Subject: Lantern for gate piers

Dear all,

We fit out gates and garden walls for restored period houses, and our customers keep asking for a light on the pier. We want a traditional six-sided brass lantern, glazed, wired in permanently, with one bulb. It should have a swelling outline, leaf ornament at the foot and an urn on top. Some light must also go upward, because many of our gates stand under an arch. We expect to sell 2,000 a year.

The piers are 350 mm square and the lantern must not stick out past them. The flat part of the cap is only 200 mm square. Overall height may be 600 mm at most. One fitter puts it up from a ladder, so please stay under 6 kg.

A 20 mm conduit ends in the middle of the cap, with a three-core 230 V cable of 7 to 9 mm diameter. The bulb is a household E27 type of up to 60 W, 60 mm across and 110 mm long. The owner must be able to change it without tools, and must not reach the mains wiring in doing so. All metal that can be touched must be earthed.

It stands in full weather and gets hosed down, so we ask for IP65. Our exposed sites see gales that push on the glazed body with about 100 N, and nothing may stay bent afterwards. People also steady themselves on the top: allow 50 N sideways there.

We can pay 220 euros apiece, and no more than 15,000 euros for all tooling.

Kind regards,
Purchasing, gates and garden lighting

# The design

The brief pulls two ways. The lantern has to be sealed against a hose, yet the owner must open it without tools. It has to be light, yet it is brass and glass with 100 N of wind on it. The sideways push at the top sets the base joints. I take 60 N there instead of 50 N, at 541 mm above the pier, which gives 32 N m at the cap.

**Getting at the bulb**

My first thought is a hinged door in one of the six sides. But the outline swells, so the corner ribs are arcs of 355 mm radius. Over the body's height such an arc bows 17 mm away from a straight hinge line. A door would also need curved seals up both sides.

Instead the whole glazed cage lifts off the pedestal. The only seal that opens is then a flat hexagonal sponge gasket on the floor plate. Three studs point down from the cage through the floor, with a ball-shaped nut under each that turns by hand. The gasket is squeezed from 2 to 1.5 mm, and then the studs' collars seat on the metal. Each nut has 5.5 mm of full thread.

A 110 mm bulb reaches 161 mm above the underside of the cage's bottom ring, so 170 mm of lift takes the ring clear of it, and 173 mm the studs as well. The ring's opening is 101 mm across and passes over the 98 mm dome round the lamp's foot. Lamp holder and wiring stay on the pedestal.

**Carrying the roof past the lamp**

A tie rod from finial to floor would clamp everything together cheaply, but it would run straight through the bulb. So the six ribs carry the roof. The roof is glazed as well, which lights the arch.

Each pane sits in its own frame of brass channel, 5 x 5 mm with 0.5 mm walls, and neighbouring frames are soldered together at the ribs. Cast bars lose on mass. With 2 mm walls round the same groove they have a section of 34 mm² against 7 mm², and there are about 6 m of them: 1.7 kg instead of 0.36 kg. That would break the 6 kg limit. One channel section also serves all 24 stiles and 24 rails, bent on a form or mitre-sawn, so the tooling stays small.

The panes are bought, slumped one way only and bevelled. The channel overlaps them by 3.5 mm. Glass-fibre tape goes round the edge first, because it must bear the heat of soldering. Outside the glass a slit of 1 to 1.3 mm stays open, and silicone is gunned into it last.

The body frames stand inside six rims turned up from the bottom ring. Above them a folded soffit carries a folded eave, whose nose stands 17.5 mm outside the soffit and ends in a 4.5 mm drip lip. The eave turns up inside the roof frames and centres them. Both are blanked and folded from 0.76 mm sheet, in six mitred pieces each. A drawn one-piece eave would need a press tool that 15,000 euros can hardly spare.

**The urn on top**

An M8 rod is locked to the roof plate by a nut on each side, and the lower nut is soldered all round, so the roof has no open hole. The foot dome and the two urn shells are spun from 0.76 mm brass, too thin to be clamped at their rims. Two 14 mm tubes on the rod therefore take the thrust, and only the shells' crowns are pinched, at the tubes' ends.

The finial nut is tightened to 6 N m, which gives about 6 / (0.2 x 0.008) = 3,750 N. The lowest tube end stands on a 13 mm nut, so inside the nut's chamfer it bears on a ring of about 12 x 9 mm, which starts to gape at 3,750 N x 2.3 mm = 8.6 N m. The brief's 50 N acts 111 mm above the lowest tube end and makes 5.5 N m, and 60 N makes 6.7 N m. With the nut at 4 N m the ring would gape from 5.8 N m. That would hold 50 N with little to spare, but at 60 N only the soldered foot dome would help.

**Pedestal, wiring and pier**

The pedestal needs leaves in relief, threads and machined seats. A spun shell would need all of these added, so I cast it in brass. Sand casting suits 2,000 a year, since it needs a pattern and a core box but no metal mould. The relief flattens toward the neck so that the pattern leaves the sand.

Three M4 screws hold the floor plate on the 61 mm neck. With 60 N at the top, 457 mm above it, and the plate tipping on the neck's edge, the worst screw pulls 27,400 x 47.5 / (47.5² + 2 x 22²) = 404 N, or 46 MPa. The floor is 3.04 mm thick. A cage stud pulls 293 N at 31.5 mm outside the neck, and over a 63 mm wide strip that gives 95 MPa. Half the thickness would give 380 MPa, and the plate would yield.

The mains joint sits in a room inside the pedestal, behind a gasketed cover with three screws. An M16 gland takes cable of 5 to 10 mm. Two bought porous plugs let the lamp chamber and this room breathe and drain. The earth lead has its own M4 screw in the pedestal.

Screwing the foot straight to the pier would show the screws and demand exact drilling. I use a hidden stainless strap with slotted holes instead, and two M4 studs that come up through the foot into two self-locking hexagon nuts. The recess under the foot is 1 mm deeper than the strap, so the nuts draw the rim down on the cap. With 60 N at the top, in the worst direction (about 30° off square to the strap), the foot tips on its rim and a stud pulls 32,400 x 117 / (117² + 49²) = 236 N. At the strap's slotted section that is 236 x 15 / 20.3 = 174 MPa, below the 205 MPa or so at which 304 yields. With the masonry screw at the inner end of its slot it would be 209 MPa, so there only the brief's 50 N is covered.

**Putting it together**

1. Tape the panes, slip the channels on and solder each frame.
2. Solder the studs into the bottom ring, then add body frames, soffit, eave, roof frames and the roof plate with its rod and foot dome.
3. Wash, dry and lacquer the cage, gun in the silicone and fit the urn.
4. On the pedestal fit neck seal, floor, threaded lamp tube, dome, holder and leads, then the wiring cover.
5. Fit the bulb, lower the cage and run on three nuts.
6. On site, screw down the strap, open the wiring cover to connect the cable, close it, lower the lantern over the studs and run on the two hexagon nuts with a spanner.

**Against the brief**

- Inside a 350 mm pier: met, 300 mm across the eave's corners.
- Foot on 200 mm of flat: met, 166 mm.
- Height of 600 mm: met, 541 mm.
- Mass under 6 kg: estimated at 5.4 kg before the channel and soffit are strengthened, to be weighed with both.
- Conduit and cable: the sizes fit, with a 22 mm hole in the strap and a gland for 5 to 10 mm. But the cable has only some 20 mm of height under the gland to bend in, and a 9 mm cable needs a radius of at least 3 x 9 = 27 mm. The wiring cover must sit higher or take an angled gland, and then a 9 mm cable is to be tested.
- Bulb: met for size, with 50 mm or more to the glass. Temperatures at 60 W are to be tested.
- Bulb change without tools, mains wiring out of reach: met. Three hand nuts free the cage, and the wiring room needs a screwdriver.
- Earthing: provided for, but not yet shown. The lamp holder's white porcelain stands bare, because a loose brass tube round it would only rest on the dome and could be touched with the cage off. All metal within reach is screwed, clamped or soldered back to the pedestal. Lacquer insulates, so the cage studs and all clamped faces must be masked from it. Continuity is to be tested on each lantern.
- IP65: to be tested.
- Gale of 100 N: missed on my estimate. Shared equally by twelve stiles with fixed ends, it gives 8.3 N x 106 mm / 5.6 mm³ = 157 MPa, against about 250 MPa. But the sharing is uneven, and I expect the head of one body stile to yield from about 88 N and the soffit there from about 93 N. The bonded glass should help. The channel needs thicker walls and the soffit thicker sheet, to be worked out with the uneven sharing; both eat into the 0.6 kg left. A first cage must be loaded to settle it.
- 50 N on the top: the strap and floor screws hold. The masonry screws' grip is to be worked out once the buyer has told us what the caps are made of. The finial stack has about half in hand, on a clamping force that depends on friction, so it is to be tested, and the ribs with it, on the same cage.
- Light upward, leaves, urn and swelling outline: met.
- 220 euros and 15,000 euros of tooling: not costed, so quotes for parts, soldering and tooling are needed before release. The single channel section, the folded eave, the spun shells and the sand-cast foot serve it.

There are two more weak spots. A broken pane means unsoldering its frame, and the buyer has yet to say whether such a workshop repair will do. And a thief needs only a spanner to take the lantern, and bare hands to take the cage, which the owner must be able to lift off. That risk, too, is still to be put to the buyer. No live part can be reached with the two pier nuts off. Ball nuts there would leave only the supply cable to hold the lantern, and a child could pull it down. So these two are self-locking M4 hexagon nuts, turned with a 7 mm spanner from the side. They are 5 mm high and sit 14.5 mm above the pier, where a 20 mm stud would end only 0.5 mm above them, so the studs are 25 mm long. The nuts are run down only until the rim sits, as a hard pull would bend the strap.

Not yet in the model below, and needed before its release:

- stronger channel and soffit
- higher wiring cover or angled gland, so that a 9 mm cable has room to bend

design.py (build123d, millimetres) builds the pieces and their assembly, and ends with product, the parts list, where each made piece names the folder of its shop programs. Its other words: bodies: what moves as one, the first standing still; joins: how the copies of a body hold; joints: a tree, each at 0 in the pose drawn; after: joints that move first; holds_by: the pair that keeps a setting, or hand, or load; stops: copies that meet at the end of a range; cables: drawn only; order: each copy with the way it comes from, and how far; show: about six seconds of the product at work; stands: false if it is held, hung or bolted down; mounted: what a wall, door or bench holds; comes_out: pulls right out; in_place: wound, tied or threaded where it sits; carries: the load of its use; yearly: how many are made in a year; spec: the ratings, loads, sizes and flows of such a product.

FILE: design.py
"""Hexagonal brass pier lantern: a soldered, glazed cage that lifts off a cast pedestal."""
from collections import namedtuple
from math import asin, cos, degrees, pi, radians, sin, tan

from build123d import *


SIDES = 6
COS, TAN = cos(pi / SIDES), tan(pi / SIDES)
HEAVY, PLATE, FOLDED, SPUN = 3.04, 1.52, 0.76, 0.76  # sheet gauges
BEND_R, SEAM = 0.8, 0.05  # SEAM: the gap that solder fills
STUD_D, STUD_HOLE, NIPPLE_D, NIPPLE_HOLE, ROD_HOLE = 4, 4.5, 10, 10.5, 8.5  # for M4, M10x1 and M8

# Pedestal
FOOT_R, NECK_R, NECK_Z = 83, 30.5, 84
STOCK = 2  # cast on, and machined off
BELL = [(NECK_R, NECK_Z + STOCK), (38.5, 15), (73, 10)]  # control points of the flare
RIM = [(74.5, 11), (78.5, 7.5), (79.5, 4), (FOOT_R - 0.3, 4), (FOOT_R, -STOCK)]  # a smooth band, and the ledge for the beads
SEAT_R, SEAT_Z = 23, 76  # machined ceiling of the wiring room
MOUTH_R, MOUTH_H = 77, 3.3  # the recess clears the strap by 1, so that the nuts draw the rim onto the pier
COVER_R, COVER_Z, REBATE_R, COVER_SCREW_R, TAPPED, DRILLED = 40, 30, 38, 33.5, 7.8, 9  # the cover's seat, its gasket's rebate and its blind M4 holes
ROOM = [(0, SEAT_Z - STOCK), (25, SEAT_Z - STOCK), (34.5, COVER_Z - STOCK)]  # the wiring room
HOLLOW = [(41.5, COVER_Z - STOCK), (53.5, 9), (73, 6.5)]  # control points under it, where the supply's slack lies
BEADS, BEAD_R, BEAD_RING = 132, 1.6, 80.3
MOUNT_R, PAD_D, PAD_Z = 67, 11.113, 14.5
LUG_W, DRAIN_W, DRAIN_H, DRAIN_ANGLE = 9, 7.938, 2, 60
NECK_SCREW_R = 17  # three floor screws and the earth screw, all inside the neck seal
GROOVE_R, GROOVE_W, GROOVE_H = 25, 4.763, 1.2  # squeezes the neck seal by 20%
# Half an acanthus leaf, one row a leaflet: start and end down the flare (0 to 1), their degrees off the midrib, width
MIDRIB = (0.04, 0.99, 0, 0, 4.5)
LEAFLETS = [(0.06, 0.98, 5.5, 5, 4.5), (0.42, 0.96, 9, 10.5, 5), (0.50, 0.92, 11, 17, 5.5), (0.48, 0.89, 13, 23, 5.5), (0.40, 0.78, 12, 27, 6),
            (0.28, 0.66, 11, 28, 6), (0.18, 0.54, 11, 28, 5.5), (0.08, 0.43, 12, 28, 5), (0.04, 0.33, 19, 28, 4.5)]
RELIEF, CURLED, CURL_R = 2.4, 4, 3.2  # the lowest leaflets end in a curl; the relief flattens toward the neck to leave the sand

# Floor and lamp
STRAP_L, STRAP_W, STRAP_T, ANCHOR_Y, CONDUIT_HOLE = 150, 30, 2.28, 52, 22
STRAP_STUD_L, PIER_NUT_W, PIER_NUT_H = 25, 7, 5  # the studs reach right through the self-locking nuts
FLOOR_R, OPENING_R, STUD_R, PLATE_CORNER = 73.5, 50.5, 62, 2
RING_T, RING_BEND_R, RIM_A, RIM_L, RIM_W, RIM_ANGLE = 1.21, 1, 65.2, 70, 4.5, 62  # six rims turn up from the ring: they centre the body frames, and their seam is a lap
RING_A = RIM_A - RING_BEND_R * tan(radians(RIM_ANGLE / 2))  # where its flat ends
GASKET_T, GASKET_FITTED = 2, 1.5  # floor and cover close on metal when their gaskets are squeezed by 25%
HEAD_D, HEAD_H, COLLAR_D, COLLAR_H = 10, 1.2, 8, GASKET_FITTED + RING_T  # a cage stud's head holds the ring down, its collar stands on the floor
STUD_L, POINT_L, POINT_D, RELIEF_D, RELIEF_L, FLOOR_HOLE, FUNNEL_D = 10, 1.5, 1.2, 3.1, 1.3, 5, 6.6  # its point finds a countersunk hole
PLUG_D, PLUG_Y, GLAND_D, GLAND_Y, GLAND_NUT_H = 6, 42, 16, -16, 5  # M6 drains; M16x1.5 gland
BLOCK_Y, BLOCK_W, BLOCK_H, BLOCK_WEB, POLE_PITCH, POLE_Z, BLOCK_SCREW_D = 12, 18, 14, 5, 10, 4, 3  # terminal block
NECK_SEAL_W, NECK_SEAL_T, COVER_GASKET_D = 3, 1.5, 2 * REBATE_R - 0.5
NIPPLE_L, NIPPLE_IN, NIPPLE_WASHER_T, NIPPLE_NUT_H, TAG_T, LOCK_T = 55, 7, 0.9, 5, 0.8, 0.5
SPACER_D, SPACER_WALL, SPACER_H = 15, 2, 21.5  # stands on the nipple's lock nut and carries dome and holder
FLOOR_Z = NECK_Z + HEAVY
RING_Z = FLOOR_Z + GASKET_FITTED
SPACER_Z = FLOOR_Z + NIPPLE_WASHER_T + NIPPLE_NUT_H
HOLDER_Z = SPACER_Z + SPACER_H + SPUN
DOME_H = 27.5  # its rim stands clear of the floor, so that air and condensate reach the drain
E27_D, E27_PITCH, CONTACT_H, HOLDER_H = 26.2, 3.63, 24, 50
GLOBE_R, GLOBE_H, CAP_H = 25, 52, 26
NIPPLE_Z = HOLDER_Z + NIPPLE_IN - NIPPLE_L
GRIP_Z = NIPPLE_Z - 11.5

# Cage. A rib is an arc in a corner's plane: centre (r, z), radius (negative if hollow), and the channel's skew to that plane.
SOFFIT_Z, NOSE_Z, EAVE_Z, ROOF_Z = 302, 316.5, 327.5, 421.5
Tier = namedtuple("Tier", "r z radius skew foot head")
BODY = Tier(-232.5, 278, 355, 29, RING_Z + RING_T + SEAM, SOFFIT_Z)
ROOF = Tier(343, 513, -290, 25, EAVE_Z + SEAM, ROOF_Z)
CHANNEL, CHANNEL_WALL = 5, 0.5
GLASS, GLASS_EDGE, BEVEL = 3, 2, 12
BED_BACK, BED_EDGE = 0.7, 1  # tape behind the glass and round its edge; a slit of 1 to 1.3 stays outside for the sealant
NOSE_A, RIDGE_A, FRIEZE_A, INNER_A, LIP = 130, 112, 112.5, 103, 4.5  # from the axis to the flats
KERB_A, KERB_W, KERB_LEAN = 103.8, 5, radians(36)  # the eave turns up inside the roof frames: it centres them, and their seam is a lap
EAVE = [(KERB_A - KERB_W * sin(KERB_LEAN), EAVE_Z + KERB_W * cos(KERB_LEAN)), (KERB_A, EAVE_Z), (RIDGE_A, EAVE_Z), (NOSE_A, NOSE_Z), (NOSE_A, NOSE_Z - LIP)]
LAP_Z = EAVE_Z - FOLDED - SEAM  # the eave nests on the soffit's top flange, so the roof stands right over the body
SOFFIT = [(INNER_A, LAP_Z), (FRIEZE_A, LAP_Z), (FRIEZE_A, SOFFIT_Z), (INNER_A, SOFFIT_Z)]
ROOF_R = 75.5

# Finial. Two nuts lock the rod to the roof plate, and two tubes carry the top nut's thrust past the shells.
ROD_L, ROD_IN, ROD_NUT_H = 112, 8, 6.8
TUBE_D, TUBE_WALL, FOOT_TUBE_H, URN_TUBE_H = 14, 2.5, 20.5, 65  # the urn's rims stay 0.5 apart under their lap
FOOT_H, URN_H = ROD_NUT_H + FOOT_TUBE_H + SPUN, 33
# Spun shells, outside, from the centre hole to the rim: r, depth, corner radius
SOCKET_DOME = [(NIPPLE_HOLE / 2, 0), (27, 0, 7), (28.5, 10, 1.6), (41, 12, 9), (43.5, 21.5, 1.6), (49, 22, 2.4), (49, DOME_H)]
FINIAL_FOOT = [(ROD_HOLE / 2, 0), (11, 0, 20), (21.5, 2, 8), (25, 11, 1.6), (35.5, 13, 11), (39, 21.5, 1.6), (45, 22, 2.4), (45, FOOT_H)]
URN = [(ROD_HOLE / 2, 0), (12.5, 0, 18), (26.5, 7.5, 16), (29.5, 18, 1.6), (38, 22, 12)]
URN_BOWL = [*URN, (41.5, URN_H - SPUN, 1.6), (43.4, URN_H - SPUN)]
URN_LID = [*URN, (41.5, URN_H - SPUN, 1.6), (45.5, URN_H - SPUN, 2.3), (45.5, URN_H + 2.5)]  # laps over the bowl
FINIAL_Z = ROOF_Z + PLATE
URN_Z = FINIAL_Z + FOOT_H
TIP_Z = URN_Z + URN_TUBE_H + 2 * SPUN
WEEP_D, WEEP_R = 2.5, 10  # drains the urn

# Turned nuts: cylinders (radius, height) and balls (centre r, z, radius)
Nut = namedtuple("Nut", "cylinders balls d pitch tapped drilled")
FINIAL_NUT = Nut([(7.5, 3), (2.8, 19)], [(2.5, 7, 7), (0, 19, 4)], 8, 1.25, 11.2, 13.1)
BALL_NUT = Nut([(4.5, 1.2), (3.9, 6)], [(0, 6, 5.5)], STUD_D, 0.7, 8.4, 9.5)
NUT_FILLET = 0.25
UP = (Align.CENTER, Align.CENTER, Align.MIN)

# Places
around = [Rot(Z=360 / SIDES * n) for n in range(SIDES)]
studs, neck_screws = [[side * Pos(r, 0) for side in around[1::2]] for r in (STUD_R, NECK_SCREW_R)]
cover_screws = [side * Pos(0, COVER_SCREW_R) for side in around[::2]]
block_screws = [Pos(0, BLOCK_Y + y) for y in (-POLE_PITCH / 2, POLE_PITCH / 2)]
mounts = [Pos(0, -MOUNT_R), Pos(0, MOUNT_R)]
earth, floor_drain, cover_drain, over = Pos(NECK_SCREW_R, 0), Pos(0, PLUG_Y), Pos(-20, 0), Rot(X=180)


def on_bell(down, angle):
    """A plane on the flare's skin: x runs round the bell, z is the normal."""
    flare = Edge.make_bezier(*[(r, 0, z) for r, z in BELL])
    return Plane(Rot(Z=angle) * Plane(flare @ down, (0, 1, 0), (flare % down).cross(Vector(0, 1, 0))).location)


def leaflet(start, end, root, tip, width):
    """A rounded ridge that rises out of the flare, fans outward and sinks back."""
    with BuildPart() as ridge:
        for along, size in ((0, 0.2), (0.2, 0.75), (0.4, 1), (0.6, 0.95), (0.8, 0.68), (1, 0.25)):
            down = start + (end - start) * along
            skin, half = on_bell(down, root + (tip - root) * along**1.25), width * (0.25 + 0.4 * size)
            height = RELIEF * min(1, 0.2 + down)
            with BuildSketch(Plane(skin.origin, skin.x_dir, -skin.y_dir)):
                with BuildLine():
                    arc = ThreePointArc((-half, -0.6 * height), (0, (1.5 * size - 0.5) * height), (half, -0.6 * height))
                    Line(arc @ 1, arc @ 0)
                make_face()
        loft()
    return ridge.part


def make_leaf():
    with BuildPart() as leaf:
        for n, (start, end, root, tip, width) in enumerate([MIDRIB, *LEAFLETS]):
            for side in (1, -1) if n else (1,):
                add(leaflet(start, end, side * root, side * tip, width))
                if n <= CURLED:
                    with Locations(on_bell(end - 0.04, side * tip * 0.94).offset(-1).location):
                        Sphere(CURL_R)
    return leaf.part


def make_hollow():
    """The room inside the pedestal, as cast."""
    with BuildPart() as hollow:
        with BuildSketch(Plane.XZ):
            with BuildLine():
                Bezier(*HOLLOW)
                Polyline(HOLLOW[-1], (MOUTH_R - 2.5, 4), (MOUTH_R - 1.5, -STOCK), (0, -STOCK), *ROOM, HOLLOW[0])
            make_face()
            fillet([vertices().sort_by_distance(corner)[0] for corner in (ROOM[1], HOLLOW[0], HOLLOW[-1])], 2.5)
        revolve()
        with BuildSketch(Plane.XY.offset(COVER_Z - STOCK)):  # bosses for the cover's screws
            with Locations(*cover_screws):
                Circle(LUG_W / 2)
        extrude(amount=SEAT_Z - COVER_Z, taper=-2, mode=Mode.SUBTRACT)
        with BuildSketch(Plane.XY.offset(MOUTH_H - STOCK)):  # lugs round the strap's studs
            with GridLocations(0, 2 * MOUNT_R + LUG_W, 1, 2):
                SlotOverall(2 * LUG_W, LUG_W, rotation=90)
        extrude(amount=PAD_Z, taper=-3, mode=Mode.SUBTRACT)
        fillet(hollow.edges(Select.NEW).filter_by(GeomType.CIRCLE, reverse=True), 2)
    return hollow.part


def make_bell():
    """The outside of the pedestal, as cast."""
    leaf = make_leaf()
    with BuildPart() as bell:
        with BuildSketch(Plane.XZ):
            with BuildLine():
                Bezier(*BELL)
                Polyline(BELL[-1], *RIM, (0, -STOCK), (0, NECK_Z + STOCK), BELL[0])
            make_face()
        revolve()
        with Locations((0, 0, PAD_Z - 5)), GridLocations(0, 2 * MOUNT_R, 1, 2):
            Cone(PAD_D / 2, PAD_D / 2 - 0.5, 5 + STOCK, align=UP)
        with PolarLocations(0, SIDES):
            add(leaf)
        with Locations((0, 0, RIM[2][1] - 0.2)), PolarLocations(BEAD_RING, BEADS):
            Sphere(BEAD_R)
    return bell.part


def make_pedestal():
    with BuildPart() as pedestal:
        add(make_bell())
        add(make_hollow(), mode=Mode.SUBTRACT)
        Box(3 * FOOT_R, 3 * FOOT_R, NECK_Z, align=UP, mode=Mode.INTERSECT)
        for radius, depth in ((MOUTH_R, MOUTH_H), (COVER_R + 0.5, COVER_Z), (REBATE_R, COVER_Z + GASKET_FITTED)):
            Cylinder(radius, depth, align=UP, mode=Mode.SUBTRACT)
        with Locations((0, 0, COVER_Z + GASKET_FITTED)), Locations(*cover_screws):
            add(blind_thread(STUD_D, BALL_NUT.pitch, TAPPED, DRILLED), mode=Mode.SUBTRACT)
        with Locations((0, 0, SEAT_Z - 2 * STOCK)):
            Cylinder(SEAT_R, 2 * STOCK, align=UP, mode=Mode.SUBTRACT)
        with Locations((0, 0, PAD_Z)), GridLocations(0, 2 * MOUNT_R, 1, 2):
            Cylinder(PAD_D / 2, 2 * STOCK, align=UP, mode=Mode.SUBTRACT)
            Hole(STUD_HOLE / 2)
        with Locations((0, 0, NECK_Z - GROOVE_H)):
            add(make_ring(2 * GROOVE_R + GROOVE_W, 2 * GROOVE_R - GROOVE_W, GROOVE_H), mode=Mode.SUBTRACT)
        Hole(NIPPLE_D / 2)
        with Locations((0, 0, NECK_Z)), Locations(earth, *neck_screws):
            Hole(STUD_D / 2, NECK_Z - SEAT_Z + STOCK)
        with Locations(Rot(Z=DRAIN_ANGLE) * Pos(MOUTH_R, 0)):
            Box(20, DRAIN_W, DRAIN_H, align=UP, mode=Mode.SUBTRACT)
    return pedestal.part


def wall(rows, thickness):
    """The section of a sheet whose outer face runs through rows of (x, y, corner radius)."""
    with BuildSketch() as section:
        with BuildLine():
            FilletPolyline([row[:2] for row in rows], radius=[row[2] for row in rows[1:-1]])
            offset(amount=thickness, side=Side.RIGHT)
        make_face()
    return section.sketch


def rib(tier, lean):
    """Where two frames meet, for the pane that faces -y: the corner's place and the pane's section plane (x across, y outward)."""
    r, z = tier.r + tier.radius * cos(lean), tier.z + tier.radius * sin(lean)
    return r * COS * TAN, Plane((0, -r * COS, z), (1, 0, 0), (0, -sin(lean) * COS, -cos(lean)))


def leans(tier, *reach):
    """The rib's leans, lowest first, at which points of that radial reach meet the plate below and the plate above."""
    return [sorted((asin((z - tier.z) / (tier.radius + d)) for d in reach), key=lambda lean: tier.radius * lean) for z in (tier.foot, tier.head)]


def stile_leans(tier):
    """Before it is trimmed, the stile's whole section runs past both plates."""
    foot, head = leans(tier, -CHANNEL * sin(radians(tier.skew)), CHANNEL * cos(radians(tier.skew)))
    return foot[0] - 0.5 / tier.radius, head[-1] + 2.5 / tier.radius


def rail_leans(tier):
    """The rails stay between the plates."""
    foot, head = leans(tier, 0, 0.9 * CHANNEL)
    return foot[-1], head[0]


def channel():
    """The U: its back on the y axis, its lips toward +x."""
    with BuildSketch() as section:
        Rectangle(CHANNEL, CHANNEL, align=Align.MIN)
        with Locations((CHANNEL_WALL, CHANNEL_WALL)):
            Rectangle(CHANNEL, CHANNEL - 2 * CHANNEL_WALL, align=Align.MIN, mode=Mode.SUBTRACT)
    return section.sketch


def stile_section(tier, turn=0):
    """The channel's plane on a stile that is curved about z."""
    skew = radians(tier.skew)
    return Plane(Rot(Z=turn) * Plane((tier.radius, 0, SEAM / 2), (-sin(skew), 0, cos(skew)), (0, 1, 0)).location)


def corner(tier, lean):
    """The right-hand rib's plane, about the arc's centre, with x at that lean and z toward the pane."""
    return Rot(Z=180 / SIDES - 90) * Pos(tier.r, 0, tier.z) * Rot(X=90) * Rot(Z=degrees(lean))


def stile_arc(tier):
    foot, head = stile_leans(tier)
    return degrees(abs(head - foot))


def stile_place(tier, left):
    middle = corner(tier, sum(stile_leans(tier)) / 2)
    return Rot(Z=-360 / SIDES) * middle * Rot(X=180) if left else middle


def stile_ends(tier, left):
    """The faces of the plates below and above, in the stile's coordinates."""
    return [Plane(stile_place(tier, left).inverse() * face) for face in (Pos(Z=tier.foot), Pos(Z=tier.head) * Rot(X=180))]


def make_stile(tier, left):
    """Trimmed so that the whole U stands flat on each plate."""
    with BuildPart() as stile:
        with BuildSketch(stile_section(tier, -stile_arc(tier) / 2)):
            add(channel())
        revolve(revolution_arc=stile_arc(tier))
        for end in stile_ends(tier, left):
            split(bisect_by=end)
    return stile.part


def rail_place(tier, top):
    """x across the pane, y through the glass, z along the lips."""
    _, at = rib(tier, rail_leans(tier)[top])
    return at.location if top else at.location * Pos(Y=CHANNEL) * Rot(X=180)


def rail_end(tier, top):
    """The plane of the right-hand stile's lips, in the rail's coordinates."""
    lips = Plane(rail_place(tier, top).inverse() * corner(tier, rail_leans(tier)[top]) * stile_section(tier).location)
    return Plane(lips.origin + lips.x_dir * (CHANNEL + SEAM), z_dir=lips.x_dir)


def make_rail(tier, top):
    with BuildPart() as rail:
        with BuildSketch(Plane((0, CHANNEL, 0), (0, 0, 1), (1, 0, 0))):
            add(channel())
        extrude(amount=NOSE_A)
        split(bisect_by=rail_end(tier, top))
        mirror(about=Plane.YZ)
    return rail.part


def spread(first, last):
    return [first + (last - first) * n / 8 for n in range(9)]


def slab(tier, inset, back, front):
    """Follows a frame, inset from its outline, from back to front across the channel."""
    foot, head = rail_leans(tier)
    with BuildPart() as body:
        for lean in spread(foot + inset / tier.radius, head - inset / tier.radius):
            half, at = rib(tier, lean)
            with BuildSketch(at), Locations((0, (back + front) / 2)):
                Rectangle(2 * (half - inset), front - back)
        loft()
    return body.part


def make_bedding(tier, back, front):
    """What fills the channel round the pane, from back to front."""
    with BuildPart() as bedding:
        add(slab(tier, CHANNEL_WALL + SEAM, back, front))
        add(slab(tier, CHANNEL, 0, CHANNEL), mode=Mode.SUBTRACT)
        add(make_pane(tier), mode=Mode.SUBTRACT)
    return bedding.part


def make_tape(tier):  # stuck round the pane before the channels go on: it spaces the glass off the brass, and bears the heat of soldering
    return make_bedding(tier, CHANNEL_WALL + SEAM, CHANNEL_WALL + BED_BACK + GLASS_EDGE - SEAM)


def make_bead(tier):  # gunned from outside, once the cage is soldered, washed, dried and lacquered
    return make_bedding(tier, CHANNEL_WALL + BED_BACK + GLASS_EDGE - SEAM, CHANNEL - CHANNEL_WALL)


def make_pane(tier):
    """Slumped glass, bevelled all round."""
    foot, head = rail_leans(tier)
    step, inset, back = 1 / tier.radius, CHANNEL_WALL + BED_EDGE, CHANNEL_WALL + BED_BACK  # step: lean for each mm up the pane
    foot, head = foot + inset * step, head - inset * step
    point = lambda lean, out: tuple(rib(tier, lean)[1].from_local_coords((0, back + out)))[1:]
    with BuildPart() as pane:
        for lean in spread(foot - step, head + step):
            half, at = rib(tier, lean)
            half -= inset
            side = [(half, 0), (half, back + GLASS_EDGE), (half - 2 * BEVEL, back + 2 * GLASS - GLASS_EDGE)]
            with BuildSketch(at):
                Polygon(*side, *[(-x, y) for x, y in side[::-1]], align=None)
        loft()
        with BuildSketch(Plane.YZ):
            with BuildLine():
                inner = Spline([point(lean, 0) for lean in spread(foot, head)])
                outer = Spline([point(lean, GLASS) for lean in spread(foot + BEVEL * step, head - BEVEL * step)])
                Polyline(inner @ 0, point(foot, GLASS_EDGE), outer @ 0)
                Polyline(inner @ 1, point(head, GLASS_EDGE), outer @ 1)
            make_face()
        extrude(amount=NOSE_A, both=True, mode=Mode.INTERSECT)
    return pane.part


def make_fold(profile):
    """One side of the eave or of the soffit under it: mitred, with the upright leg's ends square to the sheet."""
    upright = profile[-2][0]
    mitre = [(a * TAN - SEAM / 2, y) for a, y in ((NOSE_A / 2,) * 2, (upright - FOLDED,) * 2, (upright - FOLDED, upright), (upright + BEND_R,) * 2, (2 * NOSE_A,) * 2)]
    with BuildPart() as fold:
        with BuildSketch(Plane.YZ):
            add(wall(fold_rows(profile), FOLDED))
        extrude(amount=NOSE_A, both=True)
        with BuildSketch():
            Polygon(*mitre, *[(-x, y) for x, y in mitre[::-1]], align=None)
        extrude(amount=ROOF_Z, mode=Mode.INTERSECT)
    return fold.part


def fold_rows(profile):
    """The profile's corners, each with the radius that its outer face takes."""
    rows = [profile[0]]
    for (a0, z0), (a, z), (a1, z1) in zip(profile, profile[1:], profile[2:]):
        rows.append((a, z, BEND_R + FOLDED * ((a - a0) * (z1 - z) < (z - z0) * (a1 - a))))
    return rows + [profile[-1]]


def shell_rows(profile):
    return [(r, -depth, *radius) for r, depth, *radius in profile]


def make_shell(profile):
    """A spun shell, its crown at z = 0."""
    with BuildPart() as shell:
        with BuildSketch(Plane.XZ):
            add(wall(shell_rows(profile), SPUN))
        revolve()
    return shell.part


def make_urn_bowl():
    with BuildPart() as bowl:
        add(make_shell(URN_BOWL))
        with Locations((0, -WEEP_R)):
            Hole(WEEP_D / 2)
    return bowl.part


def make_plate(corner_r, thickness, centre, stud_hole=0):
    """A flat hexagon with a centre hole: floor, gasket or roof plate."""
    with BuildPart() as plate:
        with BuildSketch() as outline:
            RegularPolygon(corner_r, SIDES)
            fillet(outline.vertices(), PLATE_CORNER)
            Circle(centre / 2, mode=Mode.SUBTRACT)
            if stud_hole:
                with Locations(*studs):
                    Circle(stud_hole / 2, mode=Mode.SUBTRACT)
        extrude(amount=thickness)
    return plate.part

def make_floor_plate():
    with BuildPart() as floor:
        add(make_plate(FLOOR_R, HEAVY, NIPPLE_HOLE))
        with Locations((0, 0, HEAVY)), Locations(*studs):
            CounterSinkHole(FLOOR_HOLE / 2, FUNNEL_D / 2, counter_sink_angle=90)
        with Locations(*neck_screws):
            Hole(STUD_HOLE / 2)
        with Locations(floor_drain):
            Hole(PLUG_D / 2)
    return floor.part


def make_gasket():
    return make_plate(FLOOR_R, GASKET_T, 2 * OPENING_R, COLLAR_D + 1)


def ring_flat():
    """The bottom ring inside its bends; the corners are cut off to relieve them."""
    with BuildSketch() as flat:
        Polygon(*[(side * Pos(x, RING_A)).position for side in around for x in (RIM_L / 2, -RIM_L / 2)], align=None)
        Circle(OPENING_R, mode=Mode.SUBTRACT)
        with Locations(*studs):
            Circle(COLLAR_D / 2 + 0.1, mode=Mode.SUBTRACT)
    return flat.sketch

def make_bottom_ring():
    tip = (RIM_A + RIM_W * cos(radians(RIM_ANGLE)), RING_T + RIM_W * sin(radians(RIM_ANGLE)))
    with BuildPart() as rim:
        with BuildSketch(Plane.YZ):
            add(wall([(RING_A - RIM_W, RING_T), (RIM_A, RING_T, RING_BEND_R), tip], RING_T))
        extrude(amount=RIM_L / 2, both=True)
    with BuildPart() as ring:
        extrude(ring_flat(), RING_T)
        with Locations(*around):
            add(rim.part)
    return ring.part


def make_roof_plate():
    return make_plate(ROOF_R, PLATE, ROD_HOLE)


def make_cover():  # shuts the wiring room, and carries the supply's gland and the terminal block
    with BuildPart() as cover:
        Cylinder(COVER_R, HEAVY, align=UP)
        for places, d in ((cover_screws, STUD_HOLE), (block_screws, BLOCK_SCREW_D), ([cover_drain], PLUG_D), ([Pos(0, GLAND_Y)], GLAND_D + 0.3)):
            with Locations(*places):
                Hole(d / 2)
    return cover.part


def make_cover_gasket():
    with BuildPart() as gasket:
        add(make_ring(COVER_GASKET_D, 2 * COVER_SCREW_R - LUG_W, GASKET_T))
        with Locations(*cover_screws):
            Hole(STUD_HOLE / 2)
    return gasket.part


def make_strap():  # takes two 6 mm masonry screws, and the end of a 20 mm conduit
    with BuildPart() as strap:
        with BuildSketch():
            RectangleRounded(STRAP_W, STRAP_L, 6)
            Circle(CONDUIT_HOLE / 2, mode=Mode.SUBTRACT)
            with GridLocations(0, 2 * ANCHOR_Y, 1, 2):
                SlotOverall(12, 6.6, rotation=90, mode=Mode.SUBTRACT)
            with GridLocations(0, 2 * MOUNT_R, 1, 2):
                Circle(STUD_D / 2, mode=Mode.SUBTRACT)
        extrude(amount=STRAP_T)
    return strap.part


def make_ring(outside, bore, height):
    """Tubes, washers, studs and rod."""
    with BuildPart() as ring:
        Cylinder(outside / 2, height, align=UP)
        if bore:
            Hole(bore / 2)
    return ring.part


def make_spacer():
    return make_ring(SPACER_D, SPACER_D - 2 * SPACER_WALL, SPACER_H)


def make_tube(height):
    return make_ring(TUBE_D, TUBE_D - 2 * TUBE_WALL, height)


def make_neck_seal():
    return make_ring(2 * GROOVE_R + NECK_SEAL_W, 2 * GROOVE_R - NECK_SEAL_W, NECK_SEAL_T)


def make_cage_stud():  # head, collar, relief, M4 thread and point
    r, back = STUD_D / 2, -COLLAR_H - HEAD_H
    return turned((0, back), (HEAD_D / 2, back), (HEAD_D / 2, -COLLAR_H), (COLLAR_D / 2, -COLLAR_H), (COLLAR_D / 2, 0), (RELIEF_D / 2, 0), (RELIEF_D / 2, RELIEF_L),
                  (r, RELIEF_L), (r, STUD_L - POINT_L), (POINT_D / 2, STUD_L), (0, STUD_L))


def blind_thread(d, pitch, tapped, drilled):
    core = (d - pitch) / 2
    return turned((0, 0), (d / 2, 0), (d / 2, tapped), (core, tapped), (core, drilled), (0, drilled + 0.6 * core))


def nut_section(nut):
    with BuildSketch() as section:
        for radius, height in nut.cylinders:
            Rectangle(radius, height, align=Align.MIN)
        for r, z, radius in nut.balls:
            with Locations(Location((r, z), 180)):
                Circle(radius)
        Rectangle(30, 30, align=Align.MIN, mode=Mode.INTERSECT)
        fillet([corner for corner in section.vertices() if corner.X > 1], NUT_FILLET)
    return section.sketch


def make_cap_nut(nut):
    with BuildPart() as body:
        with BuildSketch(Plane.XZ):
            add(nut_section(nut))
        revolve()
        add(blind_thread(nut.d, nut.pitch, nut.tapped, nut.drilled), mode=Mode.SUBTRACT)
    return body.part


# Bought parts


def turned(*outline):
    with BuildPart() as part:
        with BuildSketch(Plane.XZ):
            Polygon(*outline, align=None)
        revolve()
    return part.part


def make_holder():  # porcelain E27 holder on its cap, which has an M10x1 bush and room for the terminals
    return turned((5, 0), (9, 0), (9, 3), (19, 9), (19, HOLDER_H), (E27_D / 2, HOLDER_H), (E27_D / 2, CONTACT_H), (0, CONTACT_H), (0, 18), (15, 18), (15, 10), (2.6, 9), (2.6, 8), (5, 8))


def make_bulb_cap():
    return turned((0, 0), (5, 0), (E27_D / 2 - 2, 5), (E27_D / 2, 6), (E27_D / 2, CAP_H), (0, CAP_H))


def make_globe():
    with BuildPart() as globe:
        with BuildSketch(Plane.XZ):
            with BuildLine():
                outer, inner = [CenterArc((0, GLOBE_H), r, -52, 142) for r in (GLOBE_R, GLOBE_R - 0.8)]
                Polyline(inner @ 0, (E27_D / 2 - 0.8, CAP_H), (E27_D / 2, CAP_H), outer @ 0)
                Line(outer @ 1, inner @ 1)
            make_face()
        revolve()
    return globe.part


def make_filaments():
    with BuildPart() as filaments:
        with Locations((0, 0, CAP_H)):
            Cone(6, 5, 10, align=UP)
            with PolarLocations(3.5, 4, 45):
                Cylinder(1, 34, align=UP)
    return filaments.part


def make_hex_nut(flats, bore, height):
    with BuildPart() as nut:
        with BuildSketch():
            RegularPolygon(flats / 2, 6, major_radius=False)
        extrude(amount=height)
        Hole(bore / 2)
    return nut.part


def make_rod():
    return turned((0, -ROD_L), (FINIAL_NUT.d / 2, -ROD_L), (FINIAL_NUT.d / 2, 0), (0, 0))


def make_screw(d, length, head_d, head_h):
    with BuildPart() as screw:
        add(turned((0, -length), (d / 2, -length), (d / 2, 0), (head_d / 2, 0), (head_d / 2, 0.45 * head_h), (0.3 * head_d, head_h), (0, head_h)))
        with Locations((0, 0, head_h)):
            Box(d, 0.9, d - 0.4, mode=Mode.SUBTRACT)
            Box(0.9, d, d - 0.4, mode=Mode.SUBTRACT)
    return screw.part


def make_earth_tag():
    with BuildPart() as tag:
        with BuildSketch():
            Circle(4)
            Rectangle(3.5, 11, align=(Align.CENTER, Align.MIN))
            Circle(2.15, mode=Mode.SUBTRACT)
        extrude(amount=TAG_T)
        with Locations((0, 8.5)):
            Box(3.5, 5, 3.2, align=UP)
    return tag.part


def make_terminal_block():  # three poles; their inserts and clamp screws are left out
    with BuildPart() as block:
        with Locations((0, BLOCK_Y)):
            Box(BLOCK_W, 3 * POLE_PITCH - 2, BLOCK_H, align=UP)
        with Locations((0, 0, BLOCK_H)), Locations(*block_screws):
            CounterBoreHole(1.6, 3, BLOCK_H - BLOCK_WEB)
        with Locations(Pos(0, BLOCK_Y, POLE_Z) * Rot(Y=90)), GridLocations(0, POLE_PITCH, 1, 3):
            Hole(1.5)
        with Locations((0, BLOCK_Y, BLOCK_H)), GridLocations(BLOCK_W / 2, POLE_PITCH, 2, 3):
            Hole(2, 5)
    return block.part


def make_gland():  # grips and seals a supply cable of 5 to 10 mm; its sealing ring is left out
    with BuildPart() as gland:
        add(turned((0, -8), (GLAND_D / 2, -8), (GLAND_D / 2, 0), (7.6, 0), (7.6, 5.5), (10.6, 5.5), (10.6, 20), (7.6, 25), (0, 25)))
        add(make_hex_nut(19, 10, 3.5))
        Hole(5)
    return gland.part


def make_drain_plug():  # its porous core passes air and condensate, but no dust or jet
    with BuildPart() as plug:
        add(make_hex_nut(10, 3, 4))
        with Locations((0, 0, -3)):
            add(make_ring(PLUG_D, 3, 3))
    return plug.part


def make_cord_grip():  # screws on the nipple's end, and grips and seals the two leads
    return turned((2.4, 0), (5, 0), (7, 6), (7, 19), (5, 19), (5, 11), (2.4, 11))


if __name__ == "__main__":
    body_pane, body_bottom, body_top, body_right, body_left = make_pane(BODY), *[make(BODY, k) for make in (make_rail, make_stile) for k in (0, 1)]
    roof_pane, roof_bottom, roof_top, roof_right, roof_left = make_pane(ROOF), *[make(ROOF, k) for make in (make_rail, make_stile) for k in (0, 1)]
    body_tape, body_bead, roof_tape, roof_bead = [make(tier) for tier in (BODY, ROOF) for make in (make_tape, make_bead)]
    screw, lock_washer = make_screw(STUD_D, 10, 8, 3.1), make_ring(8, 4.3, LOCK_T)
    eave, soffit, ball_nut = make_fold(EAVE), make_fold(SOFFIT), make_cap_nut(BALL_NUT)
    assembly = Compound(children=[
        Location() * make_pedestal(),  # Pedestal-1
        Location() * make_strap(),  # Mounting strap-1
        *[at * make_ring(STUD_D, 0, STRAP_STUD_L) for at in mounts],  # Strap stud
        Pos(Z=NECK_Z - GROOVE_H) * make_neck_seal(),  # Neck seal-1
        Pos(Z=NECK_Z) * make_floor_plate(),  # Floor plate-1
        *[at * Pos(Z=FLOOR_Z) * lock_washer for at in neck_screws],  # Floor washer
        *[at * Pos(Z=FLOOR_Z + LOCK_T) * screw for at in neck_screws],  # Floor screw
        *[at * Pos(Z=z) * over * make_drain_plug() for at, z in ((floor_drain, NECK_Z), (cover_drain, COVER_Z - HEAVY))],  # Drain plug
        Pos(Z=FLOOR_Z) * make_gasket(),  # Floor gasket-1
        Pos(Z=SPACER_Z) * make_spacer(),  # Spacer-1
        Pos(Z=HOLDER_Z) * make_shell(SOCKET_DOME),  # Socket dome-1
        Pos(Z=HOLDER_Z) * make_holder(),  # Lamp holder-1
        Pos(Z=NIPPLE_Z) * make_ring(NIPPLE_D, 7, NIPPLE_L),  # Nipple-1
        Pos(Z=FLOOR_Z) * make_ring(18, NIPPLE_HOLE, NIPPLE_WASHER_T),  # Nipple washer-1
        Pos(Z=FLOOR_Z + NIPPLE_WASHER_T) * make_hex_nut(16, NIPPLE_D, NIPPLE_NUT_H),  # Nipple nut-1
        Pos(Z=GRIP_Z) * make_cord_grip(),  # Cord grip-1
        Pos(Z=GRIP_Z + 11) * make_ring(6.8, 5, NIPPLE_L + 1),  # Lead sleeve-1
        earth * Pos(Z=SEAT_Z) * over * make_earth_tag(),  # Earth terminal-1
        earth * Pos(Z=SEAT_Z - TAG_T) * over * lock_washer,  # Earth washer-1
        earth * Pos(Z=SEAT_Z - TAG_T - LOCK_T) * over * make_screw(STUD_D, 8, 8, 3.1),  # Earth screw-1
        Pos(Z=COVER_Z - HEAVY) * make_cover(),  # Wiring cover-1
        Pos(Z=COVER_Z) * make_cover_gasket(),  # Cover gasket-1
        *[at * Pos(Z=COVER_Z - HEAVY) * over * screw for at in cover_screws],  # Cover screw
        Pos(0, GLAND_Y, COVER_Z) * make_gland(),  # Supply gland-1
        Pos(0, GLAND_Y, COVER_Z - HEAVY - GLAND_NUT_H) * make_hex_nut(22, GLAND_D, GLAND_NUT_H),  # Gland nut-1
        Pos(Z=COVER_Z) * make_terminal_block(),  # Terminal block-1
        *[at * Pos(Z=COVER_Z + BLOCK_WEB) * make_screw(BLOCK_SCREW_D, 8, 5.6, 2.4) for at in block_screws],  # Block screw
        Pos(Z=HOLDER_Z + CONTACT_H) * make_bulb_cap(),  # Bulb cap-1
        Pos(Z=HOLDER_Z + CONTACT_H) * make_globe(),  # Bulb-1
        Pos(Z=HOLDER_Z + CONTACT_H) * make_filaments(),  # Bulb filaments-1
        Pos(Z=RING_Z) * make_bottom_ring(),  # Bottom ring-1
        *[at * Pos(Z=FLOOR_Z) * over * make_cage_stud() for at in studs],  # Cage stud
        *[at * Pos(Z=NECK_Z) * over * ball_nut for at in studs],  # Ball nut
        *[at * Pos(Z=PAD_Z) * make_hex_nut(PIER_NUT_W, STUD_D, PIER_NUT_H) for at in mounts],  # Pier nut
        *[side * body_pane for side in around],  # Body pane
        *[side * body_tape for side in around],  # Body glazing tape
        *[side * body_bead for side in around],  # Body sealant bead
        *[side * stile_place(BODY, 0) * body_right for side in around],  # Body right stile
        *[side * stile_place(BODY, 1) * body_left for side in around],  # Body left stile
        *[side * rail_place(BODY, 0) * body_bottom for side in around],  # Body bottom rail
        *[side * rail_place(BODY, 1) * body_top for side in around],  # Body top rail
        *[side * Rot(Z=180) * soffit for side in around],  # Soffit
        *[side * Rot(Z=180) * eave for side in around],  # Eave
        *[side * roof_pane for side in around],  # Roof pane
        *[side * roof_tape for side in around],  # Roof glazing tape
        *[side * roof_bead for side in around],  # Roof sealant bead
        *[side * stile_place(ROOF, 0) * roof_right for side in around],  # Roof right stile
        *[side * stile_place(ROOF, 1) * roof_left for side in around],  # Roof left stile
        *[side * rail_place(ROOF, 0) * roof_bottom for side in around],  # Roof bottom rail
        *[side * rail_place(ROOF, 1) * roof_top for side in around],  # Roof top rail
        Pos(Z=ROOF_Z) * make_roof_plate(),  # Roof plate-1
        Pos(Z=TIP_Z + ROD_IN) * make_rod(),  # Finial rod-1
        *[Pos(Z=z) * make_hex_nut(13, FINIAL_NUT.d, ROD_NUT_H) for z in (ROOF_Z - ROD_NUT_H, FINIAL_Z)],  # Rod nut
        Pos(Z=FINIAL_Z + ROD_NUT_H) * make_tube(FOOT_TUBE_H),  # Foot tube-1
        Pos(Z=URN_Z) * make_shell(FINIAL_FOOT),  # Finial foot-1
        Pos(Z=URN_Z) * over * make_urn_bowl(),  # Urn bowl-1
        Pos(Z=URN_Z + SPUN) * make_tube(URN_TUBE_H),  # Urn tube-1
        Pos(Z=TIP_Z) * make_shell(URN_LID),  # Urn lid-1
        Pos(Z=TIP_Z) * make_cap_nut(FINIAL_NUT),  # Finial nut-1
    ])


def made(name, material="brass C260", finish="brass", **more):
    return {name: {"folder": name.lower().replace(" ", "_"), "material": material, "finish": finish, **more}}


def thread(male, d, pitch, z0, z1):
    return {"male": male, "d": d, "pitch": pitch, "from": [0, 0, z0], "to": [0, 0, z1]}


def put(names, way=(0, 0, 1), travel=40):
    return {"put": names.split(", "), "from": list(way), "travel": travel}


def facing(n, way):
    """A direction of the front side, turned to side n."""
    return Vector(way).rotate(Axis.Z, 360 / SIDES * (n - 1))


def frame_joins(part, n, plates):
    """Soft solder, by iron, at the four corners, along the rib and to the plates below and above; the sealant bonds glass and channel."""
    stiles, rails = [f"{part} {hand} stile-{n}" for hand in ("right", "left")], [f"{part} {end} rail-{n}" for end in ("bottom", "top")]
    seams = [(stile, other) for stile in stiles for other in rails + plates] + [*zip(rails, plates), (stiles[0], f"{part} left stile-{n % SIDES + 1}")]
    return [[a, b, "solder"] for a, b in seams] + [[f"{part} sealant bead-{n}", other, "glue"] for other in [f"{part} pane-{n}", *stiles, *rails]]


def frame(part, tier, n):
    lips = [facing(n, Plane(rail_place(tier, top)).z_dir) for top in (0, 1)]
    return {"group": f"{part} frame {n}", "steps": [
        put(f"{part} pane-{n}"), {"put": [f"{part} glazing tape-{n}"], "in_place": "wound"},
        put(f"{part} bottom rail-{n}", -lips[0], 10), put(f"{part} top rail-{n}", -lips[1], 10),
        put(f"{part} right stile-{n}", facing(n, (1, 0, 0)), 40), put(f"{part} left stile-{n}", facing(n, (-1, 0, 0)), 40)]}


def lead(finish, pole, *stations):  # 0.75 mm2 in 180 C silicone; 150 mm lies free, so that the cover comes out to be wired
    y, z, high = BLOCK_Y + POLE_PITCH * pole, COVER_Z + POLE_Z, 63 + 3 * pole
    stations = [*stations, ((-19, 2, high), (0, 1, 0.3)), ((0, 21, high), (1, 0, 0)), ((18 - 2 * pole, y * 0.7, 48), DOWN), ((BLOCK_W / 2 + 2, y, z), (-1, 0, 0)), ((2, y, z), (-1, 0, 0))]
    return {"d": 2.2, "finish": finish, "through": [["base", list(at), list(way)] for at, way in stations]}


sides, nuts, DOWN = range(1, SIDES + 1), (1, 2, 3), (0, 0, -1)
NUT_OFF, BULB_OFF, LIFT = 11 * 360, 7 * 360, 170  # the lift clears a bulb 110 long
nuts_off = {f"nut {n}": NUT_OFF for n in nuts}
BULB = "LED filament bulb G50 E27 230 V 4 W 470 lm"
GLAZING = {"finish": "clear", "material": "glass"}
TAPE = {"bought": "self-adhesive stove tape, 7 x 1, 550 C", "finish": "light grey fabric", "material": "glass-fibre cloth"}
BEAD = {"bought": "neutral-cure glazing sealant", "finish": "clear", "material": "silicone"}
LOCK_WASHER = {"bought": "toothed lock washer DIN 6797 M4", "finish": "stainless steel"}
SCREW = {"bought": "ISO7045 M4x10", "finish": "stainless steel"}
BRASS = {"finish": "brass", "material": "brass"}
cage = [f"{part} {piece}-{n}" for part in ("Body", "Roof") for piece in ("pane", "glazing tape", "sealant bead", "bottom rail", "top rail", "right stile", "left stile") for n in sides]
cage += [f"{part}-{n}" for part in ("Soffit", "Eave") for n in sides] + [f"Cage stud-{n}" for n in nuts] + ["Rod nut-1", "Rod nut-2"]
cage += [f"{piece}-1" for piece in ("Bottom ring", "Roof plate", "Finial rod", "Foot tube", "Finial foot", "Urn bowl", "Urn tube", "Urn lid", "Finial nut")]

product = {
    "name": "Hexagonal brass pier lantern",
    "yearly": 2000,
    "pieces": {
        **made("Pedestal", "brass CC754S"), **made("Mounting strap", "stainless steel 304", "stainless steel"),
        **made("Floor plate"), **made("Wiring cover"), **made("Bottom ring"), **made("Roof plate"), **made("Soffit"), **made("Eave"),
        **made("Body right stile"), **made("Body left stile"), **made("Body bottom rail"), **made("Body top rail"),
        **made("Roof right stile"), **made("Roof left stile"), **made("Roof bottom rail"), **made("Roof top rail"),
        **made("Socket dome"), **made("Spacer"), **made("Finial foot"), **made("Urn bowl"), **made("Urn lid"), **made("Foot tube"), **made("Urn tube"),
        **made("Cage stud", "brass C360", threads=[thread(True, STUD_D, BALL_NUT.pitch, RELIEF_L, STUD_L - POINT_L)]),
        **made("Ball nut", "brass C360", threads=[thread(False, STUD_D, BALL_NUT.pitch, 0, BALL_NUT.tapped)]),
        **made("Finial nut", "brass C360", threads=[thread(False, FINIAL_NUT.d, FINIAL_NUT.pitch, 0, FINIAL_NUT.tapped)]),
        **made("Floor gasket", "foam", "black rubber"), **made("Cover gasket", "foam", "black rubber"),  # self-adhesive closed-cell EPDM sponge
        **made("Neck seal", "rubber EPDM", "black rubber"),
        "Body pane": {"bought": "convex bevelled glass pane, 3 mm", **GLAZING},  # panes are cut and slumped to order by a glassworks
        "Roof pane": {"bought": "concave bevelled glass pane, 3 mm", **GLAZING},
        "Body glazing tape": TAPE, "Roof glazing tape": TAPE, "Body sealant bead": BEAD, "Roof sealant bead": BEAD,
        "Bulb": {"bought": BULB, **GLAZING, "grams": 15},
        "Bulb filaments": {"bought": BULB, "finish": "#ffe9a0 paint", "material": "glass", "grams": 2},  # phosphor-coated LED strips on a glass stem
        "Bulb cap": {"bought": BULB, "finish": "brass", "grams": 10, "threads": [thread(True, E27_D, E27_PITCH, 6, CAP_H)]},
        "Lamp holder": {"bought": "porcelain lamp holder E27 250 V 4 A, M10x1 cap with locking screw", "finish": "white porcelain", "material": "porcelain", "grams": 70,
                        "threads": [thread(False, E27_D, E27_PITCH, CONTACT_H, HOLDER_H), thread(False, NIPPLE_D, 1, 0, 8)]},  # its cap is steel
        "Nipple": {"bought": "threaded lamp tube M10x1 x 55", **BRASS, "threads": [thread(True, NIPPLE_D, 1, 0, NIPPLE_L)]},
        "Floor screw": SCREW, "Floor washer": LOCK_WASHER, "Cover screw": SCREW,
        "Nipple washer": {"bought": "toothed lock washer DIN 6797 M10", "finish": "stainless steel"},
        "Nipple nut": {"bought": "thin nut ISO 8675 M10x1", **BRASS, "threads": [thread(False, NIPPLE_D, 1, 0, NIPPLE_NUT_H)]},  # tightened to 4 N m
        "Cord grip": {"bought": "cord grip M10x1 with two-hole seal", "finish": "black plastic", "material": "PA6", "threads": [thread(False, NIPPLE_D, 1, 11, 19)]},
        "Lead sleeve": {"bought": "insulating sleeve, 5 mm bore", "finish": "white plastic", "material": "silicone"},  # silicone-coated glass braid
        "Earth terminal": {"bought": "crimp ring terminal M4", "finish": "tin", "material": "copper"},
        "Earth washer": LOCK_WASHER,
        "Earth screw": {"bought": "ISO7045 M4x8", "finish": "stainless steel"},
        "Terminal block": {"bought": "screw terminal block, 3 poles, 450 V 24 A", "finish": "white plastic", "material": "PA6", "grams": 12},
        "Block screw": {"bought": "ISO7045 M3x8", "finish": "stainless steel"},  # set in sealant
        "Supply gland": {"bought": "GLAND M16", "finish": "black plastic", "material": "PA6"},
        "Gland nut": {"bought": "gland lock nut M16x1.5", "finish": "black plastic", "material": "PA6", "threads": [thread(False, GLAND_D, 1.5, 0, GLAND_NUT_H)]},
        "Drain plug": {"bought": "breather and drain plug M6, IP66", **BRASS, "threads": [thread(True, PLUG_D, 1, 0, -3)]},
        "Strap stud": {"bought": "STUD M4x25", "finish": "stainless steel"},  # the hardened grade that clinches into stainless sheet
        "Pier nut": {"bought": "self-locking nut DIN 985 M4", "finish": "stainless steel", "threads": [thread(False, STUD_D, BALL_NUT.pitch, 0, PIER_NUT_H)]},  # run down only until the rim sits
        "Finial rod": {"bought": "ROD M8x112", **BRASS},
        "Rod nut": {"bought": "ISO4032 M8", **BRASS},
    },

    "bodies": {"base": ["Pedestal-1"], "cage": cage, "bulb": ["Bulb-1", "Bulb cap-1", "Bulb filaments-1"], **{f"nut {n}": [f"Ball nut-{n}"] for n in nuts}},

    "joins": [
        *[join for n in sides for join in frame_joins("Body", n, ["Bottom ring-1", f"Soffit-{n}"]) + frame_joins("Roof", n, [f"Eave-{n}", "Roof plate-1"])],
        *[[f"{a}-{n}", f"{b}-{m}", "solder"] for n in sides for a, b, m in (("Soffit", "Soffit", n % SIDES + 1), ("Soffit", "Eave", n), ("Eave", "Eave", n % SIDES + 1))],
        *[[f"Cage stud-{n}", "Bottom ring-1", "solder"] for n in nuts],  # it seals the stud and keeps it from turning
        ["Rod nut-1", "Roof plate-1", "solder"], ["Rod nut-1", "Finial rod-1", "solder"],  # sweated all round: the roof's only hole is shut
        ["Finial foot-1", "Roof plate-1", "solder"],  # while pressed on its tube; 10 mm stays open at the back as a drain
        ["Finial nut-1", "Finial rod-1", "glue"],  # thread locker; tightened to 6 N m in a padded collet
        *[[f"Strap stud-{n}", "Mounting strap-1", "press"] for n in (1, 2)],  # clinched: the sheet flows into a groove under the head
        ["Floor gasket-1", "Floor plate-1", "glue"], ["Cover gasket-1", "Wiring cover-1", "glue"],
        ["Bulb filaments-1", "Bulb cap-1", "glue"],  # the stem is fused to the globe, which is cemented in the cap
    ],
    "joints": [
        *[{"name": f"nut {n}", "type": "screw", "on": "cage", "moves": f"nut {n}", "at": [*tuple(at.position)[:2], NECK_Z], "axis": DOWN,
           "pitch": BALL_NUT.pitch, "range": [0, NUT_OFF], "comes_out": True} for n, at in zip(nuts, studs)],
        {"name": "lift", "type": "slide", "on": "base", "moves": "cage", "at": [0, 0, RING_Z], "axis": [0, 0, 1], "range": [0, LIFT], "after": nuts_off, "comes_out": True, "holds_by": "hand"},
        {"name": "bulb", "type": "screw", "on": "base", "moves": "bulb", "at": [0, 0, HOLDER_Z], "axis": [0, 0, 1], "pitch": E27_PITCH, "range": [0, BULB_OFF],
         "after": {**nuts_off, "lift": LIFT}, "comes_out": True},
    ],
    "stops": [{"joint": "lift", "at": 0, "between": ["Cage stud-1", "Floor plate-1"]}],
    "cables": [  # supply cable, switch and fuse belong to the building; the supply comes in by the gland, to the block's free side
        *[lead(colour, s, ((7 * s, 0, HOLDER_Z + 18), DOWN), ((1.2 * s, 0, HOLDER_Z + 10), DOWN), ((1.2 * s, 0, GRIP_Z - 2), DOWN), ((-8, 2 * s, 49), (-1, 0, 0)))
          for colour, s in (("brown rubber", 1), ("blue rubber", -1))],
        lead("green rubber", 0, ((NECK_SCREW_R, -11, SEAT_Z - 2), (0, -1, 0)), ((0, -21, 70), (-1, 0, 0))),
    ],
    "order": [  # the leads are fixed in the holder once its cap is locked on the nipple
        {"group": "floor", "steps": [put("Floor plate-1"), put("Drain plug-1", DOWN), put("Floor gasket-1")]},
        put("Pedestal-1"), put("Neck seal-1"), put("@floor"), put("Nipple-1", travel=60), put("Nipple washer-1"), put("Nipple nut-1"),
        put("Floor washer-1, Floor washer-2, Floor washer-3"), put("Floor screw-1, Floor screw-2, Floor screw-3"),
        put("Lead sleeve-1", travel=60), put("Spacer-1"), put("Socket dome-1"), put("Lamp holder-1"),
        put("Earth terminal-1", DOWN, 90), put("Earth washer-1", DOWN, 90), put("Earth screw-1", DOWN, 90), put("Cord grip-1", DOWN, 80),
        {"group": "cover", "steps": [put("Wiring cover-1"), put("Supply gland-1"), put("Gland nut-1", DOWN), put("Drain plug-2", DOWN),
                                     put("Terminal block-1"), put("Block screw-1, Block screw-2"), put("Cover gasket-1")]},
        put("@cover", DOWN, 60), put("Cover screw-1, Cover screw-2, Cover screw-3", DOWN),
        put("Bulb cap-1, Bulb-1, Bulb filaments-1"),
        {"group": "cage", "steps": [
            put("Bottom ring-1"), put("Cage stud-1, Cage stud-2, Cage stud-3"),
            *[step for n in sides for step in (frame("Body", BODY, n), put(f"@Body frame {n}", travel=220))],
            *[put(f"Soffit-{n}") for n in sides], *[put(f"Eave-{n}") for n in sides],
            *[step for n in sides for step in (frame("Roof", ROOF, n), put(f"@Roof frame {n}", facing(n, (0, -1, 0)), 80))],
            {"group": "top", "steps": [put("Roof plate-1"), put("Finial rod-1"), put("Rod nut-1", DOWN), *[put(copy, travel=110) for copy in ("Rod nut-2", "Foot tube-1", "Finial foot-1")]]},
            put("@top"), {"put": [f"{part} sealant bead-{n}" for part in ("Body", "Roof") for n in sides], "in_place": "poured"},
            *[put(copy, travel=110) for copy in ("Urn bowl-1", "Urn tube-1", "Urn lid-1", "Finial nut-1")]]},
        put("@cage", travel=LIFT), put("Ball nut-1, Ball nut-2, Ball nut-3", DOWN, 10),
        # on site the strap is screwed to the pier first, and the lantern is wired and lowered onto it
        {"group": "strap", "steps": [put("Mounting strap-1"), put("Strap stud-1, Strap stud-2", DOWN)]}, put("@strap", DOWN), put("Pier nut-1, Pier nut-2", travel=20),
    ],
    "show": [{"light": True, "seconds": 1.5}, {"light": False, "seconds": 0.2}, {"move": nuts_off, "seconds": 0.6}, {"move": {"lift": LIFT}, "seconds": 1},
             {"move": {"bulb": 720}, "seconds": 0.4}, {"move": {"bulb": 0}, "seconds": 0.4}, {"move": {"lift": 0}, "seconds": 1},
             {"move": dict.fromkeys(nuts_off, 0), "seconds": 0.6}, {"light": True, "seconds": 1.5}],
    "carries": [{"on": ["Body pane-1", "Body pane-2", "Body pane-6"], "newtons": 100, "way": [0, 1, 0]}],  # wind
    "stands": False, "mounted": ["Mounting strap-1", "Pedestal-1"],  # the strap is screwed to the pier, and the rim stands on the pier
    "spec": {"volts": 230, "watts": 60, "ip": 65, "size": [300, 260, 541],
             "loads": [{"on": "Finial nut-1", "newtons": 60, "way": [1, 0, 0]}]},  # a hand leaning on the finial
}
